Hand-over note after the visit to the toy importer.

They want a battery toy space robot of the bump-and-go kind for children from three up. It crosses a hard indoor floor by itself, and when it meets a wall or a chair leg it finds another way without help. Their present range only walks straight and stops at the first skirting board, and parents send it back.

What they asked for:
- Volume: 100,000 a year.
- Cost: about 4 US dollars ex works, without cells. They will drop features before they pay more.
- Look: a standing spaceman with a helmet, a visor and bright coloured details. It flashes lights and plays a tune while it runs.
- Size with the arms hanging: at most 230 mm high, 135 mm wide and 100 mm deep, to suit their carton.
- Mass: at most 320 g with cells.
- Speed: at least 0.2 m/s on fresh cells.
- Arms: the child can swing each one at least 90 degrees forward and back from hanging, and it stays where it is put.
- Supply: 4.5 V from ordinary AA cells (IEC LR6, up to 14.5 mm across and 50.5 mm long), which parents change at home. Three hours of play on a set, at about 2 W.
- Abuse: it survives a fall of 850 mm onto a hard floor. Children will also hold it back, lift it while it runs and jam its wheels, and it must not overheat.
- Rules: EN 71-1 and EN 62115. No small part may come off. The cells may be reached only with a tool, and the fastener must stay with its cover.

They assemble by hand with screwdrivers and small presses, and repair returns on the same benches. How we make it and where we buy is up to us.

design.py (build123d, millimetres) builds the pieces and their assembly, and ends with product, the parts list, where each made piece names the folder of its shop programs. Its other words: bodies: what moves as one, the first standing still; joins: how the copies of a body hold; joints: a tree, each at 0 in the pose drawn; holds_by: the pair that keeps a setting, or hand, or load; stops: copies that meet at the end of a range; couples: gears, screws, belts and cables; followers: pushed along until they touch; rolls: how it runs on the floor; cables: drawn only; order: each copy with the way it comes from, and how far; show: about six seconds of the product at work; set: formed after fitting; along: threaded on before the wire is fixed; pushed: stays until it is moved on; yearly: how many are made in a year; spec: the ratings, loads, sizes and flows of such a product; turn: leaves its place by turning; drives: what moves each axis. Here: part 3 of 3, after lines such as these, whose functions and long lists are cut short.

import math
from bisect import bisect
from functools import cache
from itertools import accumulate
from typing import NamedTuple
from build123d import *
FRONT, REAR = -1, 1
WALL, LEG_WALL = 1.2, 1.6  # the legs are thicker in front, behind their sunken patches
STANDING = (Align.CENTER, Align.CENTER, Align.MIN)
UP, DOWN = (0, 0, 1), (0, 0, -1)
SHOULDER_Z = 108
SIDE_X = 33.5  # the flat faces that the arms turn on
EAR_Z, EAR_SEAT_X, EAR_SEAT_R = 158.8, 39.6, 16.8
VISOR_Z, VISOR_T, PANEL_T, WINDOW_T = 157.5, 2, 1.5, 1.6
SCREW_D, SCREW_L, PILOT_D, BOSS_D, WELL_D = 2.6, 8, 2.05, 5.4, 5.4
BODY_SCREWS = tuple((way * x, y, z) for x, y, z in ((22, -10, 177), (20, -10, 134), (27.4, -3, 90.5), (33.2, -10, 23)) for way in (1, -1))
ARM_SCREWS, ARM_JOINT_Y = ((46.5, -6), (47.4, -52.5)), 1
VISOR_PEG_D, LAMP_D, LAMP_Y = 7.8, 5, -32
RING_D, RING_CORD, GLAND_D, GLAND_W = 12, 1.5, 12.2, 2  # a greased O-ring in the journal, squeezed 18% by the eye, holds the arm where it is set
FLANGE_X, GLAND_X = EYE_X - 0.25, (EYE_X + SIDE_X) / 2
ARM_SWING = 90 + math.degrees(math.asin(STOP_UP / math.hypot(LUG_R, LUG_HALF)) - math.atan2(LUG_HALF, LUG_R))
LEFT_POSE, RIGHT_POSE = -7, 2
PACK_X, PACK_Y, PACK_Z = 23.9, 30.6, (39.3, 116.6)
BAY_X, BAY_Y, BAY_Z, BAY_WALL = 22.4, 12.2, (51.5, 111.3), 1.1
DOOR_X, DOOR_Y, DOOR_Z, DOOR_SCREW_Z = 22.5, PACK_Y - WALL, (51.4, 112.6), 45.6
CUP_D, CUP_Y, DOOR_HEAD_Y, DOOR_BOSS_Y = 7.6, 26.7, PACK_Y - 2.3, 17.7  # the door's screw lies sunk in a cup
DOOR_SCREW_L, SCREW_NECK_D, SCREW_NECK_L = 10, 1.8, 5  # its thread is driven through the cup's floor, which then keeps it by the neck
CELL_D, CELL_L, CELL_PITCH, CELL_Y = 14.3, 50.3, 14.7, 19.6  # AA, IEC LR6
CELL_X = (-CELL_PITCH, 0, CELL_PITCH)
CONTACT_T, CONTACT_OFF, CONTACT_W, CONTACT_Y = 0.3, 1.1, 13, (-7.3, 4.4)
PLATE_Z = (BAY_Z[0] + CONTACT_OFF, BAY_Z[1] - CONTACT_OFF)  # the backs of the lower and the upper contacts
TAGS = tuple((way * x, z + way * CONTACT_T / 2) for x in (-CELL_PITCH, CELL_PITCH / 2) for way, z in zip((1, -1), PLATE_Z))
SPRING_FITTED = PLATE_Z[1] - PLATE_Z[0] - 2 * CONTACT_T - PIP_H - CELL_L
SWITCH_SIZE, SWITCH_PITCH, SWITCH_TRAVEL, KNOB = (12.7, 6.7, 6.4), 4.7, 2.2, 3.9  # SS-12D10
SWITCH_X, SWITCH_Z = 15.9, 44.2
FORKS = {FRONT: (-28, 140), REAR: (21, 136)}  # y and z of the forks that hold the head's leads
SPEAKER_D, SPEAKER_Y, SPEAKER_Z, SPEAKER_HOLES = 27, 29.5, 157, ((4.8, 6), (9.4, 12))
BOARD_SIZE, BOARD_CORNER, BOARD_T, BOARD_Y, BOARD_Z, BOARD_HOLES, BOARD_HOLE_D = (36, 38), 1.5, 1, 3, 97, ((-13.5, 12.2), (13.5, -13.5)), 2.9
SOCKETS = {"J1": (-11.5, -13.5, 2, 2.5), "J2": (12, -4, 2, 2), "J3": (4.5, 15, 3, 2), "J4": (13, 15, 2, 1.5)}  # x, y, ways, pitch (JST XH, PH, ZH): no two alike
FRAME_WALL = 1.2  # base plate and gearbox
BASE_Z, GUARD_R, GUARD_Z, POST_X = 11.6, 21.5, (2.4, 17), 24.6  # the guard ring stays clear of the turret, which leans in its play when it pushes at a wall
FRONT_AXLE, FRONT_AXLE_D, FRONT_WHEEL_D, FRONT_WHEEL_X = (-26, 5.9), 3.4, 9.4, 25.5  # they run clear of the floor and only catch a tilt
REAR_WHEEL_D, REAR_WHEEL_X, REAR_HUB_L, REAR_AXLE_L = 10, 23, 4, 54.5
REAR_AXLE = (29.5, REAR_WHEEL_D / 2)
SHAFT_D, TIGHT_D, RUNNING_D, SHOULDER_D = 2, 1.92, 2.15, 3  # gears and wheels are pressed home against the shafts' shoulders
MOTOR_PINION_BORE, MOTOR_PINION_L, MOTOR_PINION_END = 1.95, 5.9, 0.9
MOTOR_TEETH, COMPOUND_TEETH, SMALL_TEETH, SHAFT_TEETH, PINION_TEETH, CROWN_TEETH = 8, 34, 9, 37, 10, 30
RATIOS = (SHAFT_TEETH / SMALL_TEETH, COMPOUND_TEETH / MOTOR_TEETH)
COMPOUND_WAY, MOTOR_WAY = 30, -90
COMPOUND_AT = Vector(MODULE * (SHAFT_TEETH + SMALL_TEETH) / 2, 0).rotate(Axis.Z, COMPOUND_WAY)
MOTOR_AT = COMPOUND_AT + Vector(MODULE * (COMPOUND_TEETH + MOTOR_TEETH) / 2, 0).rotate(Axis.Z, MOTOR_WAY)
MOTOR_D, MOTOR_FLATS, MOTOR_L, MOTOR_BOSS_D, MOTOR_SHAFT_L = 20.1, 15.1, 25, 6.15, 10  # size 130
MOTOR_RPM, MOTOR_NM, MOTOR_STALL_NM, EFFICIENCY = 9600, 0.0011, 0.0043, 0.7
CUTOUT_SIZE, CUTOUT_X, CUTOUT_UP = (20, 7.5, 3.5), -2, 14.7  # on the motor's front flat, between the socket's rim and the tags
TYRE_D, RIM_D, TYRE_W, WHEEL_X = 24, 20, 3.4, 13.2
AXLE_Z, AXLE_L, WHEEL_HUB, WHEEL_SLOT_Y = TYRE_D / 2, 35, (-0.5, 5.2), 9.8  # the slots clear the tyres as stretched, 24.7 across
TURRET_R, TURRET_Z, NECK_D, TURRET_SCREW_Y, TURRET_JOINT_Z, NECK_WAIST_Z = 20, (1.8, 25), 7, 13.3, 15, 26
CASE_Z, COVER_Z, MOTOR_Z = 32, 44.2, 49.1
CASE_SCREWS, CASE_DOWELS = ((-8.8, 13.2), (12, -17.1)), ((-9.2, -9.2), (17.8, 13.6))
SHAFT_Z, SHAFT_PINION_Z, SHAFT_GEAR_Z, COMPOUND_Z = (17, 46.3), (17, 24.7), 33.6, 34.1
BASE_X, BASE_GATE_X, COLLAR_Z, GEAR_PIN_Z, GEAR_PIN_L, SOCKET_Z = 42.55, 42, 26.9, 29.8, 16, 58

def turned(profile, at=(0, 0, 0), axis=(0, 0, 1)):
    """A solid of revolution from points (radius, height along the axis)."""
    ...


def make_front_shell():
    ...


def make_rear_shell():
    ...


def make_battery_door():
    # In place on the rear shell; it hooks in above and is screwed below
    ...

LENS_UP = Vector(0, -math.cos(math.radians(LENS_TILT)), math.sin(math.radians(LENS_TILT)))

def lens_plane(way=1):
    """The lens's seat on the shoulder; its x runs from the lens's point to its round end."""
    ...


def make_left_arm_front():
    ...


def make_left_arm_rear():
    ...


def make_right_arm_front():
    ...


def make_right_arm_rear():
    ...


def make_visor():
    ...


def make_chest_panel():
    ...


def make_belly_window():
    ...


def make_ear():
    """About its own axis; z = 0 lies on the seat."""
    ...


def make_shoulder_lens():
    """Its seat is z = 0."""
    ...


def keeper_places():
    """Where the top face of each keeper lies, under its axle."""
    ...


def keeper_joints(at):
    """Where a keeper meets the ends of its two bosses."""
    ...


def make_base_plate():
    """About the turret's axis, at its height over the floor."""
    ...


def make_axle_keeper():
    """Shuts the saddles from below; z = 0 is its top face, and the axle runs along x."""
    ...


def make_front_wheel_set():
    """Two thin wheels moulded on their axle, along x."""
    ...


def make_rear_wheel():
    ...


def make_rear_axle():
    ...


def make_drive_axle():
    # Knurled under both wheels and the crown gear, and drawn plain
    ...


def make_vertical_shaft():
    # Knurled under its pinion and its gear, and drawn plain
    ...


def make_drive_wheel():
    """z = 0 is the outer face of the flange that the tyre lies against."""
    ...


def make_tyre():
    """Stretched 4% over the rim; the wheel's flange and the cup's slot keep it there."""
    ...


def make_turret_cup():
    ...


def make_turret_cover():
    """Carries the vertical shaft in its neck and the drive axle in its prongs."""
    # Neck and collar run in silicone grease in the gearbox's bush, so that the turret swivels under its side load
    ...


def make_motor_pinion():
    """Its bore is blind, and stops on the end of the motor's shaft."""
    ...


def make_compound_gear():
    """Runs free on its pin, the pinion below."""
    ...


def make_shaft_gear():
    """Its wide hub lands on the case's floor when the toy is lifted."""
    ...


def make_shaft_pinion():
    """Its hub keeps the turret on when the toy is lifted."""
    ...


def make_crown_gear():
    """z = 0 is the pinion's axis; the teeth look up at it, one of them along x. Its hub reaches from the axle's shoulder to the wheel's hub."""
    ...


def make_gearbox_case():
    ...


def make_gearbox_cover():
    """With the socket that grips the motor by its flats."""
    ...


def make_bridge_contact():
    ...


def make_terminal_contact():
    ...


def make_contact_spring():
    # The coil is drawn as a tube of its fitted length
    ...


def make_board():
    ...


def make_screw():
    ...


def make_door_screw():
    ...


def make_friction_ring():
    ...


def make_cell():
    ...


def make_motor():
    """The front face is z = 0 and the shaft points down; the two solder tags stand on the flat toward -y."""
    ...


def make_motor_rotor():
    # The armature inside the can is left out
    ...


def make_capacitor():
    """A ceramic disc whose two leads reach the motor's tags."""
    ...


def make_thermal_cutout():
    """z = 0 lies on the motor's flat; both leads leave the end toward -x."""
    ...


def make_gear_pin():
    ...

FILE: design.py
def make_switch():
    """z = 0 is the face that the knob stands out of; three tags below."""
    w, h, deep = SWITCH_SIZE
    with BuildPart() as switch:
        Box(w, h, deep, align=(Align.CENTER, Align.CENTER, Align.MAX))
        with Locations(*((x, 0, -deep - 1.5) for x in (-SWITCH_PITCH, 0, SWITCH_PITCH))):
            Box(0.4, 1.6, 3)
        with Locations((0, 0, -0.75)):
            Box(KNOB + SWITCH_TRAVEL + 0.04, KNOB + 0.1, 1.5, mode=Mode.SUBTRACT)
        with Locations((0, 0, -2)):
            Box(KNOB + SWITCH_TRAVEL + 3, KNOB + 1.3, 1.1, mode=Mode.SUBTRACT)
    return switch.part


def make_switch_knob():
    with BuildPart() as knob:
        with Locations((0, 0, -2)):
            Box(KNOB + 2, KNOB + 1.2, 1)
            Box(KNOB, KNOB, 7, align=STANDING)
        chamfer(knob.faces().sort_by(Axis.Z)[-1].edges(), 0.4)
    return knob.part


def make_speaker():
    """z = 0 is the rim's face; the magnet and the tag strip are behind."""
    r = SPEAKER_D / 2
    with BuildPart() as speaker:
        add(turned([(0, -0.6), (4, -1.4), (r - 1.5, -0.4), (r - 1.5, 0), (r, 0), (r, -2.4), (r - 1.5, -2.9), (7, -3.6), (6.8, -6), (0, -6)]))
        with Locations((0, -9.8, -3.4)):
            Box(9, 3, 1)
    return speaker.part


def make_lamp():
    with BuildPart() as lamp:
        Cylinder(LAMP_D / 2, 8.6, align=STANDING)
        fillet(lamp.edges().sort_by(Axis.Z)[-1], 2.45)
        Cylinder(2.9, 1, align=STANDING)
        with Locations((-1.25, 0, -2), (1.25, 0, -2)):
            Box(0.5, 0.5, 4)
    return lamp.part


def socket_size(name):
    _, _, ways, pitch = SOCKETS[name]
    return (ways + 1) * pitch - 0.1, 2.3 * pitch - 0.1, 2 * pitch + 2


def make_socket(name):
    """An upright JST header with its key slot."""
    w, d, h = socket_size(name)
    with BuildPart() as socket:
        Box(w, d, h, align=STANDING)
        with Locations((0, 0, 1.5)):
            Box(w - 1.1, d - 1.1, h, align=STANDING, mode=Mode.SUBTRACT)
        with Locations((0, -d / 2, 2.5)):
            Box(1.6, 2, h, align=STANDING, mode=Mode.SUBTRACT)
    return socket.part


def make_plug(name):
    w, d, h = socket_size(name)
    with BuildPart() as housing:
        with Locations((0, 0, 1.5)):
            Box(w - 1.08, d - 1.08, h - 1.5, align=STANDING)
        with Locations((0, 0, h)):
            Box(w, d, 2, align=STANDING)
        with Locations((0, 0.4 - d / 2, 2.7)):
            Box(1.4, 0.8, h - 2.7, align=STANDING)
    return housing.part


# ---------------------------------------------------------------- Places


def facing(at, axis, x=None):
    return Plane(at, x_dir=x, z_dir=axis).location


def meshed(way, turn, teeth, own):
    """How far a gear of own teeth is turned to mesh with one that is turned by turn, and from which it lies toward way."""
    return way + 180 + 180 / own - (turn - way) * teeth / own


LEFT, RIGHT = (Location((0, 0, SHOULDER_Z), (pose, 0, 0)) for pose in (LEFT_POSE, RIGHT_POSE))
COMPOUND_TURN = meshed(COMPOUND_WAY, 0, SHAFT_TEETH, SMALL_TEETH)
MOTOR_TURN = meshed(MOTOR_WAY, COMPOUND_TURN, COMPOUND_TEETH, MOTOR_TEETH)
MOTOR = Location(MOTOR_AT + Vector(0, 0, MOTOR_Z))
CUTOUT = MOTOR * facing((CUTOUT_X, -MOTOR_FLATS / 2, CUTOUT_UP), (0, -1, 0), (1, 0, 0))
CUTOUT_LEADS = [tuple((CUTOUT * Pos(-CUTOUT_SIZE[0] / 2, up, CUTOUT_SIZE[2] / 2)).position) for up in (2, -2)]
MOTOR_TAG = MOTOR_AT + Vector(0, -MOTOR_FLATS / 2 - 2.6, MOTOR_Z + MOTOR_L - 2.4)
BOARD = facing((0, BOARD_Y, BOARD_Z), (0, -1, 0), (1, 0, 0))
ON_BOARD = {name: BOARD * Pos(x, y, BOARD_T) for name, (x, y, *_) in SOCKETS.items()}
LOWER, UPPER = (lambda x: Location((x, CELL_Y, PLATE_Z[0]))), (lambda x: Location((x, CELL_Y, PLATE_Z[1]), (0, 180, 0)))
CELL_UP = CONTACT_T + SPRING_FITTED
WHEELS = [facing((way * WHEEL_X, 0, AXLE_Z), (-way, 0, 0)) for way in (-1, 1)]

if __name__ == "__main__":
    screw, ear, lens, cell, spring, tyre, rear_wheel = make_screw(), make_ear(), make_shoulder_lens(), make_cell(), make_contact_spring(), make_tyre(), make_rear_wheel()
    bridge, terminal, friction_ring, keeper, wheel = make_bridge_contact(), make_terminal_contact(), make_friction_ring(), make_axle_keeper(), make_drive_wheel()
    assembly = Compound(children=[
        Location() * make_rear_shell(),  # Rear shell-1
        Location() * make_front_shell(),  # Front shell-1
        Location() * make_battery_door(),  # Battery door-1
        Location() * make_visor(),  # Visor-1
        Location() * make_chest_panel(),  # Chest panel-1
        Location() * make_belly_window(),  # Belly window-1
        *[facing((way * EAR_SEAT_X, 0, EAR_Z), (way, 0, 0), (0, 0, -way)) * ear for way in (1, -1)],  # Ear
        LEFT * make_left_arm_front(),  # Left arm front-1
        LEFT * make_left_arm_rear(),  # Left arm rear-1
        RIGHT * make_right_arm_front(),  # Right arm front-1
        RIGHT * make_right_arm_rear(),  # Right arm rear-1
        *[arm * lens_plane(way).location * lens for arm, way in ((LEFT, 1), (RIGHT, -1))],  # Shoulder lens
        *[facing((way * GLAND_X, 0, SHOULDER_Z), (1, 0, 0)) * friction_ring for way in (1, -1)],  # Friction ring
        Location() * make_base_plate(),  # Base plate-1
        Location((0, *FRONT_AXLE)) * make_front_wheel_set(),  # Front wheel set-1
        facing((-REAR_AXLE_L / 2, *REAR_AXLE), (1, 0, 0)) * make_rear_axle(),  # Rear axle-1
        *[facing((way * REAR_WHEEL_X, *REAR_AXLE), (1, 0, 0)) * rear_wheel for way in (1, -1)],  # Rear wheel
        *[Location(at) * keeper for at in keeper_places()],  # Axle keeper
        Location() * make_turret_cup(),  # Turret cup-1
        Location() * make_turret_cover(),  # Turret cover-1
        facing((-AXLE_L / 2, 0, AXLE_Z), (1, 0, 0)) * make_drive_axle(),  # Drive axle-1
        facing((0, 0, AXLE_Z), (1, 0, 0), UP) * make_crown_gear(),  # Crown gear-1
        *[place * wheel for place in WHEELS],  # Drive wheel
        *[place * Pos(0, 0, 1.2) * tyre for place in WHEELS],  # Tyre
        Location((0, 0, SHAFT_Z[0])) * make_vertical_shaft(),  # Vertical shaft-1
        Location((0, 0, SHAFT_PINION_Z[0]), 180 / PINION_TEETH) * make_shaft_pinion(),  # Shaft pinion-1
        Location((0, 0, SHAFT_GEAR_Z)) * make_shaft_gear(),  # Shaft gear-1
        Location() * make_gearbox_case(),  # Gearbox case-1
        Location() * make_gearbox_cover(),  # Gearbox cover-1
        Location(COMPOUND_AT + Vector(0, 0, GEAR_PIN_Z)) * make_gear_pin(),  # Gear pin-1
        Location(COMPOUND_AT + Vector(0, 0, COMPOUND_Z), COMPOUND_TURN) * make_compound_gear(),  # Compound gear-1
        MOTOR * make_motor(),  # Motor-1
        MOTOR * make_motor_rotor(),  # Motor rotor-1
        MOTOR * Location((0, 0, -MOTOR_SHAFT_L - MOTOR_PINION_END), MOTOR_TURN) * make_motor_pinion(),  # Motor pinion-1
        Location(MOTOR_TAG) * make_capacitor(),  # Motor capacitor-1
        CUTOUT * make_thermal_cutout(),  # Thermal cutout-1
        *[place * bridge for place in (UPPER(-CELL_PITCH / 2), LOWER(CELL_PITCH / 2))],  # Bridge contact
        *[place * terminal for place in (LOWER(CELL_X[0]), UPPER(CELL_X[2]))],  # Terminal contact
        *[end(x) * Pos(0, 0, CONTACT_T) * spring for end, x in zip((LOWER, UPPER, LOWER), CELL_X)],  # Contact spring
        *[end(x) * Pos(0, 0, CELL_UP) * cell for end, x in zip((LOWER, UPPER, LOWER), CELL_X)],  # Cell
        facing((SWITCH_X, DOOR_Y, SWITCH_Z), (0, 1, 0), (1, 0, 0)) * make_switch(),  # Switch-1
        facing((SWITCH_X - SWITCH_TRAVEL / 2, DOOR_Y, SWITCH_Z), (0, 1, 0), (1, 0, 0)) * make_switch_knob(),  # Switch knob-1
        facing((0, SPEAKER_Y, SPEAKER_Z), (0, 1, 0), (-1, 0, 0)) * make_speaker(),  # Speaker-1
        facing((0, LAMP_Y + 1, VISOR_Z), (0, -1, 0), (1, 0, 0)) * make_lamp(),  # Visor LED-1
        BOARD * make_board(),  # Sound and light board-1
        ON_BOARD["J1"] * make_socket("J1"),  # Supply socket-1
        ON_BOARD["J1"] * make_plug("J1"),  # Supply plug-1
        ON_BOARD["J2"] * make_socket("J2"),  # Motor socket-1
        ON_BOARD["J2"] * make_plug("J2"),  # Motor plug-1
        ON_BOARD["J3"] * make_socket("J3"),  # Speaker socket-1
        ON_BOARD["J3"] * make_plug("J3"),  # Speaker plug-1
        ON_BOARD["J4"] * make_socket("J4"),  # Visor socket-1
        ON_BOARD["J4"] * make_plug("J4"),  # Visor plug-1
        *[facing((x, y + WALL, z), (0, 1, 0)) * screw for x, y, z in BODY_SCREWS],  # Body screw
        *[arm * facing((way * x, ARM_JOINT_Y + WALL, z), (0, 1, 0)) * screw for arm, way in ((LEFT, 1), (RIGHT, -1)) for x, z in ARM_SCREWS],  # Arm screw
        *[facing((0, way * TURRET_SCREW_Y, TURRET_JOINT_Z - WALL), DOWN) * screw for way in (1, -1)],  # Turret screw
        *[Location((x, y, COVER_Z + FRAME_WALL)) * screw for x, y in CASE_SCREWS],  # Cover screw
        *[Location((way * POST_X, 0, CASE_Z + FRAME_WALL)) * screw for way in (1, -1)],  # Gearbox screw
        *[BOARD * Pos(x, y, BOARD_T) * screw for x, y in BOARD_HOLES],  # Board screw
        *[facing(joint - Vector(0, 0, WALL), DOWN) * screw for at in keeper_places() for joint in keeper_joints(at)],  # Keeper screw
        facing((0, DOOR_HEAD_Y, DOOR_SCREW_Z), (0, 1, 0)) * make_door_screw(),  # Door screw-1
    ])


# ---------------------------------------------------------------- Product


def made(material, finish, *names):
    return {name: {"folder": name.lower().replace(" ", "_"), "material": material, "finish": finish} for name in names}


def copies(name, count):
    return [f"{name}-{k + 1}" for k in range(count)]


def put(names, way=None, travel=30):
    step = {"put": [names] if isinstance(names, str) else names}
    return {**step, "from": list(way), "travel": travel} if way else step


def wire(colour, *points):
    """A lead on the frame, through points (x, y, z)."""
    points = [Vector(p) for p in points]
    ways = [(points[min(k + 1, len(points) - 1)] - points[max(k - 1, 0)]).normalized() for k in range(len(points))]
    return {"d": 1, "finish": f"{colour} plastic", "through": [["frame", list(p), list(way)] for p, way in zip(points, ways)]}


def into(name, way):
    """The last points of a lead that ends in that way of a plug."""
    _, _, ways, pitch = SOCKETS[name]
    return [tuple((ON_BOARD[name] * Pos((way - (ways + 1) / 2) * pitch, 0, socket_size(name)[2] + 2 + out)).position) for out in (3, 0)]


def arm_steps(hand, k, pose):
    back, up = (Vector(v).rotate(Axis.X, pose) for v in ((0, 1, 0), LENS_UP))
    return {"group": f"{hand} arm", "steps": [
        put(f"{hand} arm front-1"),
        put(f"Shoulder lens-{k}", up, 10),
        put(f"{hand} arm rear-1", back, 25),
        put([f"Arm screw-{2 * k - 1}", f"Arm screw-{2 * k}"], back, 30),
        {**put(f"Friction ring-{k}"), "in_place": "opened"},
    ]}


def shoulder_joint(hand, k, way, pose):
    return {"name": f"{hand.lower()} shoulder", "type": "hinge", "on": "frame", "moves": f"{hand.lower()} arm", "at": [way * SIDE_X, 0, SHOULDER_Z], "axis": [1, 0, 0],
            "range": [round(-ARM_SWING - pose, 1), round(ARM_SWING - pose, 1)], "holds_by": [f"Friction ring-{k}", "Rear shell-1"]}


def spins(name, on, at, axis):
    return {"name": name, "type": "hinge", "on": on, "moves": name, "at": list(at), "axis": list(axis)}


WHITE, GEAR_WHITE, BLUE = "#f1efee plastic", "#ece8dc plastic", "translucent #6470b4 plastic"
X_WAY, BACK, FORE, MINUS_X = (1, 0, 0), (0, 1, 0), (0, -1, 0), (-1, 0, 0)
RATIO = math.prod(RATIOS)
MOTOR_NAME = "brushed toy motor, size 130, 4.5 V 1.7 W, 9600 rpm, 1.1 mN m, knurled shaft"
SWITCH_NAME = "slide switch SS-12D10, 1 pole, 2 A"
TAG_Y, TAG_UP = BAY_Y - WALL - CONTACT_T - 0.4, 3.2  # where a lead is soldered to a folded tag
PLUGS = (("Supply", "XH 2-way", 3), ("Motor", "PH 2-way", 2), ("Speaker", "PH 3-way", 2), ("Visor", "ZH 2-way", 1))
SWITCH_TAG_Y = DOOR_Y - SWITCH_SIZE[2] - 3

product = {
    "name": "Battery toy space robot, bump-and-go",
    "yearly": 100000,

    "pieces": {
        **made("ABS", WHITE, "Front shell", "Rear shell", "Battery door", "Left arm front", "Left arm rear", "Right arm front", "Right arm rear",
            "Base plate", "Axle keeper", "Turret cup"),
        **made("ABS", "black plastic", "Gearbox case"),
        **made("acetal (POM)", "black plastic", "Gearbox cover"),
        **made("PS", BLUE, "Visor"),
        **made("PS", "translucent #747ca8 plastic", "Belly window"),
        **made("PS", "translucent #7489d0 plastic", "Shoulder lens"),
        **made("PS", "#dc5666 plastic", "Chest panel"),
        **made("PS", "translucent #e2587c plastic", "Ear"),
        **made("PP", WHITE, "Front wheel set", "Rear wheel", "Drive wheel"),
        **made("TPE", "black rubber", "Tyre"),
        **made("acetal (POM)", GEAR_WHITE, "Motor pinion", "Shaft gear", "Crown gear", "Turret cover"),
        **made("PA6", GEAR_WHITE, "Compound gear", "Shaft pinion"),
        **made("cold-heading steel C10C", "nickel", "Drive axle", "Vertical shaft", "Rear axle"),
        **{name: {**piece, "set": True} for name, piece in made("brass C260", "nickel", "Bridge contact", "Terminal contact").items()},
        **made("spring steel", "nickel", "Contact spring"),
        "Sound and light board": {"folder": "board", "material": "FR4", "finish": "green plastic"},
        "Friction ring": {"bought": f"ORING {RING_D}x{RING_CORD}"},
        "Gear pin": {"bought": f"ISO2338 {SHAFT_D}x{GEAR_PIN_L}"},
        "Motor": {"bought": MOTOR_NAME, "finish": "zinc steel", "material": "steel", "grams": 16},
        "Motor rotor": {"bought": MOTOR_NAME, "finish": "steel", "material": "steel", "grams": 0.9},
        "Motor capacitor": {"bought": "ceramic disc capacitor 100 nF 50 V, motor suppression", "finish": "#d08a3c plastic", "material": "ceramic", "grams": 0.2},
        # Its opening temperature comes from the stall tests
        "Thermal cutout": {"bought": "thermal cut-out KSD9700, normally closed, self-resetting, with leads", "finish": "zinc steel", "material": "steel", "grams": 1},
        "Cell": {"bought": "CELL AA", "grams": 23},
        "Switch": {"bought": SWITCH_NAME, "finish": "zinc steel", "material": "steel", "grams": 0.9},
        "Switch knob": {"bought": SWITCH_NAME, "finish": "black plastic", "material": "acetal (POM)", "grams": 0.1},
        "Speaker": {"bought": "speaker 27 mm, 8 ohm 0.5 W", "finish": "zinc steel", "material": "steel", "grams": 5},
        "Visor LED": {"bought": "LED 5"},
        **{f"{use} {part}": {"bought": f"JST {kind} {part}, {amps} A", "finish": "#f0ead8 plastic", "material": "PA6", "grams": 0.2}
            for use, kind, amps in PLUGS for part in ("socket", "plug")},
        **{f"{use} screw": {"bought": f"TAPPING {SCREW_D}x{SCREW_L}"} for use in ("Body", "Arm", "Turret", "Cover", "Gearbox", "Board", "Keeper")},
        "Door screw": {"bought": f"captive pan-head screw for plastics {SCREW_D} x {DOOR_SCREW_L}, cross recess, shank necked to {SCREW_NECK_D}", "finish": "zinc steel",
            "material": "steel", "grams": 0.55, "threads": [{"male": True, "d": SCREW_D, "pitch": -0.9, "from": [0, 0, -SCREW_NECK_L], "to": [0, 0, -DOOR_SCREW_L]}]},
    },
    "bodies": {
        "frame": ["Rear shell-1"],
        "left arm": ["Left arm front-1", "Left arm rear-1", "Shoulder lens-1", "Friction ring-1", "Arm screw-1", "Arm screw-2"],
        "right arm": ["Right arm front-1", "Right arm rear-1", "Shoulder lens-2", "Friction ring-2", "Arm screw-3", "Arm screw-4"],
        "turret": ["Turret cover-1", "Turret cup-1", *copies("Turret screw", 2)],
        "drive axle": ["Drive axle-1", "Crown gear-1", *copies("Drive wheel", 2), *copies("Tyre", 2)],
        "vertical shaft": ["Vertical shaft-1", "Shaft pinion-1", "Shaft gear-1"],
        "compound gear": ["Compound gear-1"],
        "rotor": ["Motor rotor-1", "Motor pinion-1"],
        "left rear wheel": ["Rear wheel-1"],
        "right rear wheel": ["Rear wheel-2"],
        "front wheels": ["Front wheel set-1"],
        "switch": ["Switch knob-1"],
    },
    "joins": [
        *[[name, "Front shell-1", "glue"] for name in ("Visor-1", "Chest panel-1", "Belly window-1")],
        ["Visor LED-1", "Visor-1", "glue"],
        ["Shoulder lens-1", "Left arm front-1", "glue"],
        ["Shoulder lens-2", "Right arm front-1", "glue"],
        ["Crown gear-1", "Drive axle-1", "press"],
        # Both wheels are fast on the axle, so that the turret runs straight until they slip
        *[[name, "Drive axle-1", "press"] for name in copies("Drive wheel", 2)],
        ["Tyre-1", "Drive wheel-1", "press"],
        ["Tyre-2", "Drive wheel-2", "press"],
        ["Shaft pinion-1", "Vertical shaft-1", "press"],
        ["Shaft gear-1", "Vertical shaft-1", "press"],
        ["Motor pinion-1", "Motor rotor-1", "press"],
        ["Motor-1", "Gearbox cover-1", "press"],  # a push fit; the flats take the torque, and the rear shell's ribs keep it in
        ["Motor capacitor-1", "Motor-1", "solder"],
        ["Thermal cutout-1", "Motor-1", "glue"],
        ["Contact spring-1", "Terminal contact-1", "solder"],
        ["Contact spring-2", "Bridge contact-1", "solder"],
        ["Contact spring-3", "Bridge contact-2", "solder"],
        *[[name, "Rear shell-1", "stake"] for name in (*copies("Bridge contact", 2), *copies("Terminal contact", 2))],
        ["Speaker-1", "Rear shell-1", "glue"],
        *[[f"{use} socket-1", "Sound and light board-1", "solder"] for use, *_ in PLUGS],
        *[[f"{use} plug-1", f"{use} socket-1", "press"] for use, *_ in PLUGS],
    ],
    "joints": [
        shoulder_joint("Left", 1, 1, LEFT_POSE),
        shoulder_joint("Right", 2, -1, RIGHT_POSE),
        spins("turret", "frame", (0, 0, COLLAR_Z + 3), UP),
        spins("drive axle", "turret", (0, 0, AXLE_Z), X_WAY),
        spins("vertical shaft", "frame", (0, 0, COLLAR_Z + 3), UP),
        spins("compound gear", "frame", COMPOUND_AT + Vector(0, 0, COMPOUND_Z + 5), UP),
        spins("rotor", "frame", MOTOR_AT + Vector(0, 0, MOTOR_Z), UP),
        spins("left rear wheel", "frame", (REAR_WHEEL_X, *REAR_AXLE), X_WAY),
        spins("right rear wheel", "frame", (-REAR_WHEEL_X, *REAR_AXLE), X_WAY),
        spins("front wheels", "frame", (0, *FRONT_AXLE), X_WAY),
        {"name": "switch", "type": "slide", "on": "frame", "moves": "switch", "at": [SWITCH_X, DOOR_Y, SWITCH_Z], "axis": [1, 0, 0],
            "range": [0, SWITCH_TRAVEL], "holds_by": ["Switch knob-1", "Switch-1"]},
    ],
    "stops": [
        *[{"joint": f"{hand.lower()} shoulder", "at": round(way * ARM_SWING - pose, 1), "between": [f"{hand} arm {half}-1", f"{half.title()} shell-1"]}
            for hand, pose in (("Left", LEFT_POSE), ("Right", RIGHT_POSE)) for way, half in ((-1, "front"), (1, "rear"))],
        *[{"joint": "switch", "at": at, "between": ["Switch knob-1", "Switch-1"]} for at in (0, SWITCH_TRAVEL)],
    ],
    "couples": [
        {"follows": "compound gear", "drive": "vertical shaft", "ratio": -RATIOS[0], "between": ["Compound gear-1", "Shaft gear-1"]},
        {"follows": "rotor", "drive": "compound gear", "ratio": -RATIOS[1], "between": ["Motor pinion-1", "Compound gear-1"]},
    ],
    # Pinion and crown gear make a differential: the shaft turns once with the turret, and three times with the axle.
    "followers": [{"joint": "drive axle", "between": ["Crown gear-1", "Shaft pinion-1"], "pushed": True}],
    "drives": [
        {"joint": "vertical shaft", "by": ["Motor-1", "Motor rotor-1"], "rated": round(MOTOR_NM * RATIO * EFFICIENCY, 3),
            "peak": round(MOTOR_STALL_NM * RATIO * EFFICIENCY, 3), "speed": round(6 * MOTOR_RPM / RATIO)},
    ],
    "rolls": {"along": [0, -1, 0], "wheels": [["drive axle", "Tyre-1", "Tyre-2"], ["left rear wheel", "Rear wheel-1"],
        ["right rear wheel", "Rear wheel-2"]], "driven_by": "drive axle"},
    # One rail: three AA cells, 4.5 V; 0.44 A running, 1.5 A at most with the motor stalled. The slide switch in the plus lead is the stop: it cuts everything.
    # Cells and switch reach J1 (XH, 3 A) and a resettable 1.1 A fuse. Motor, 0.35 A at its rated torque: at J2 (PH, 2 A), behind its own resettable fuse, which
    # holds 0.35 A and trips at 0.7 A, under the stall current; the thermal cut-out on its can is in its red lead.
    # Speaker, 0.19 A at 38% duty: Q1 at J3. Visor LED, 15 mA: Q2 at J4. The belly LED stands on the board.
    # No lead crosses a joint; the visor's has a loop, so that it is plugged in before the front shell goes on.
    "cables": [
        wire("red", (TAGS[1][0], TAG_Y, TAGS[1][1] - TAG_UP), (16, 8.4, 101), (19, 7.5, 92), (20, 7.5, 76), (20.6, 7.5, 57), (20.6, 9.5, 49.8), (20.6, 15, 48),
            (SWITCH_X + SWITCH_PITCH, SWITCH_TAG_Y + 1, SWITCH_Z + 1.2)),
        wire("red", (SWITCH_X, SWITCH_TAG_Y + 1, SWITCH_Z + 1.2), (15.9, 15, 48), (15, 9.5, 50.2), (11, 7.6, 56), (0, 7, 61), (-12, 3, 66), (-16.5, -9, 73),
            (-14.5, -13, 81), *into("J1", 1)),
        wire("black", (TAGS[0][0], TAG_Y, TAGS[0][1] + TAG_UP), (-14, 6.5, 59.5), (-11, -2, 63), (-10, -10, 73), (-10.2, -13.5, 80), *into("J1", 2)),
        wire("red", tuple(MOTOR_TAG + Vector(-3.3, -0.4, 0.6)), (-1, -15.2, 72.6), (-4.5, -14.8, 71.5), (-5.7, -14.5, 69.2), (-4.7, -14.2, 66.8), CUTOUT_LEADS[0]),
        wire("red", CUTOUT_LEADS[1], (-5.5, -14.5, 62.6), (-8.5, -15, 66.5), (-8, -15.5, 72), (-4.5, -16, 77.5), (2, -16.2, 81.7), (8, -16, 85),
            (10.5, -13.5, 91.5), *into("J2", 1)),
        wire("black", tuple(MOTOR_TAG + Vector(3.3, -0.4, 0.6)), (15, -15.5, 76), (14.5, -16, 85), (13.3, -13.5, 91.5), *into("J2", 2)),
        *[wire(colour, (x, SPEAKER_Y - 4, SPEAKER_Z - 9.8), (x / 2, y, 143), (0, y, FORKS[REAR][1] + 1.5), (0, y, FORKS[REAR][1] - 1.5), (x / 3, y - 6, 129.5),
            (k + 1, 4, 125), (2 * k + 0.5, -6, 122), (2 * k + 0.5, -12, 116), *into("J3", k))
            for k, x, y, colour in ((1, -3, FORKS[REAR][0] + 1.4, "yellow"), (3, 3, FORKS[REAR][0] + 2.7, "white"))],
        *[wire(colour, (x, LAMP_Y + 5, VISOR_Z), (x, -23, 155), (x / 2, y + 3, 147), (0, y, FORKS[FRONT][1] + 1.5), (0, y, FORKS[FRONT][1] - 1.5), (x, y + 5, 134),
            (x + 1, -16, 142), (x + 2, -10, 158), (x + 4, 0, 164), (x + 6, 7, 154), (x + 9, 1, 139), (x + 11, -5, 128), (x + 12.5, -9, 120.5), (x + 13, -11.5, 115.5),
            *into("J4", k)) for k, x, y, colour in ((1, -1.25, FORKS[FRONT][0] - 1.4, "blue"), (2, 1.25, FORKS[FRONT][0] - 2.7, "black"))],
    ],
    "order": [
        {"group": "right wheel", "steps": [put("Drive wheel-1"), put("Tyre-1", X_WAY, 8)]},
        {"group": "left wheel", "steps": [put("Drive wheel-2"), put("Tyre-2", MINUS_X, 8)]},
        {"group": "axle", "steps": [put("Drive axle-1"), put("Crown gear-1", MINUS_X, 20), put("@right wheel", MINUS_X, 12), put("@left wheel", X_WAY, 12)]},
        {"group": "shaft", "steps": [put("Vertical shaft-1"), put("Shaft pinion-1", DOWN, 12)]},
        {"group": "motor", "steps": [put(["Motor-1", "Motor rotor-1"]), put("Motor pinion-1", DOWN, 8), put("Motor capacitor-1", FORE, 8),
            put("Thermal cutout-1", FORE, 8)]},
        {"group": "gearbox", "steps": [
            put("Gearbox case-1"), put("Turret cover-1", DOWN, 25), put("@shaft", DOWN, 40),
            put("Shaft gear-1", UP, 16),  # pressed on while an anvil still reaches the shaft's lower end
            put("Gear pin-1", UP, 20), put("Compound gear-1", UP, 16), put("Gearbox cover-1", UP, 10), put(copies("Cover screw", 2), UP, 25),
            put("@axle", DOWN, 25), put("Turret cup-1", DOWN, 30), put(copies("Turret screw", 2), DOWN, 25), put("@motor", UP, 25),
        ]},
        {"group": "rear axle", "steps": [put("Rear axle-1"), put("Rear wheel-1", X_WAY, 10), put("Rear wheel-2", MINUS_X, 10)]},
        {"group": "chassis", "steps": [put("Base plate-1"), put("@rear axle", DOWN, 15), put("Front wheel set-1", DOWN, 12), put(copies("Axle keeper", 2), DOWN, 10),
            put(copies("Keeper screw", 4), DOWN, 15), put("@gearbox", UP, 35), put(copies("Gearbox screw", 2), UP, 50)]},
        arm_steps("Left", 1, LEFT_POSE),
        arm_steps("Right", 2, RIGHT_POSE),
        {"group": "front", "steps": [put("Front shell-1"), put(["Visor-1", "Chest panel-1", "Belly window-1"], FORE, 20), put("Visor LED-1", BACK, 15)]},
        {"group": "minus terminal", "steps": [put("Terminal contact-1"), put("Contact spring-1", UP, 5)]},
        {"group": "upper bridge", "steps": [put("Bridge contact-1"), put("Contact spring-2", DOWN, 5)]},
        {"group": "lower bridge", "steps": [put("Bridge contact-2"), put("Contact spring-3", UP, 5)]},
        {"group": "board", "steps": [put("Sound and light board-1"), put([f"{use} socket-1" for use, *_ in PLUGS], FORE, 10)]},
        put("Rear shell-1"),
        *[put(name, BACK, 30) for name in ("@minus terminal", "@upper bridge", "@lower bridge", "Terminal contact-2")],
        put(["Switch-1", "Switch knob-1"], FORE, 50),
        put("Speaker-1", FORE, 45),
        put("@board", FORE, 20),
        put(copies("Board screw", 2), FORE, 25),
        put("@chassis", FORE, 60),
        # The leads are soldered as their parts go in, with no step of their own
        put(["Supply plug-1", "Motor plug-1", "Speaker plug-1"], FORE, 12),
        put(copies("Ear", 2), FORE, 30),
        put("@Left arm", FORE, 35),
        put("@Right arm", FORE, 35),
        put("Visor plug-1", FORE, 12),  # on its lead from the front shell, which is held ready
        put("@front", FORE, 60),
        put(copies("Body screw", len(BODY_SCREWS)), BACK, 55),
        put(copies("Cell", 3), BACK, 25),
        {**put("Battery door-1", (0, 0.6, -0.8), 15), "turn": {"at": [0, PACK_Y, DOOR_Z[1]], "axis": [1, 0, 0], "angle": 25}},
        put("Door screw-1", BACK, 14),  # it forms its thread through the door's cup, and stays in the door from then on
    ],
    "show": [
        {"move": {"switch": SWITCH_TRAVEL}, "seconds": 0.4},
        {"light": True, "seconds": 0.4},
        {"move": {"left shoulder": -80, "right shoulder": 45}, "seconds": 1.2},
        {"move": {"vertical shaft": 1080}, "seconds": 1.5, "steady": True},
        {"move": {"vertical shaft": 1440, "turret": 360}, "seconds": 1.2, "steady": True},
        {"move": {"vertical shaft": 1980, "left shoulder": 45, "right shoulder": -90}, "seconds": 1.4},
    ],
    "spec": {"size": [119, 87, 207], "grams": 245, "volts": 4.5, "watts": 2, "run_hours": 3, "drop_mm": 850},
}
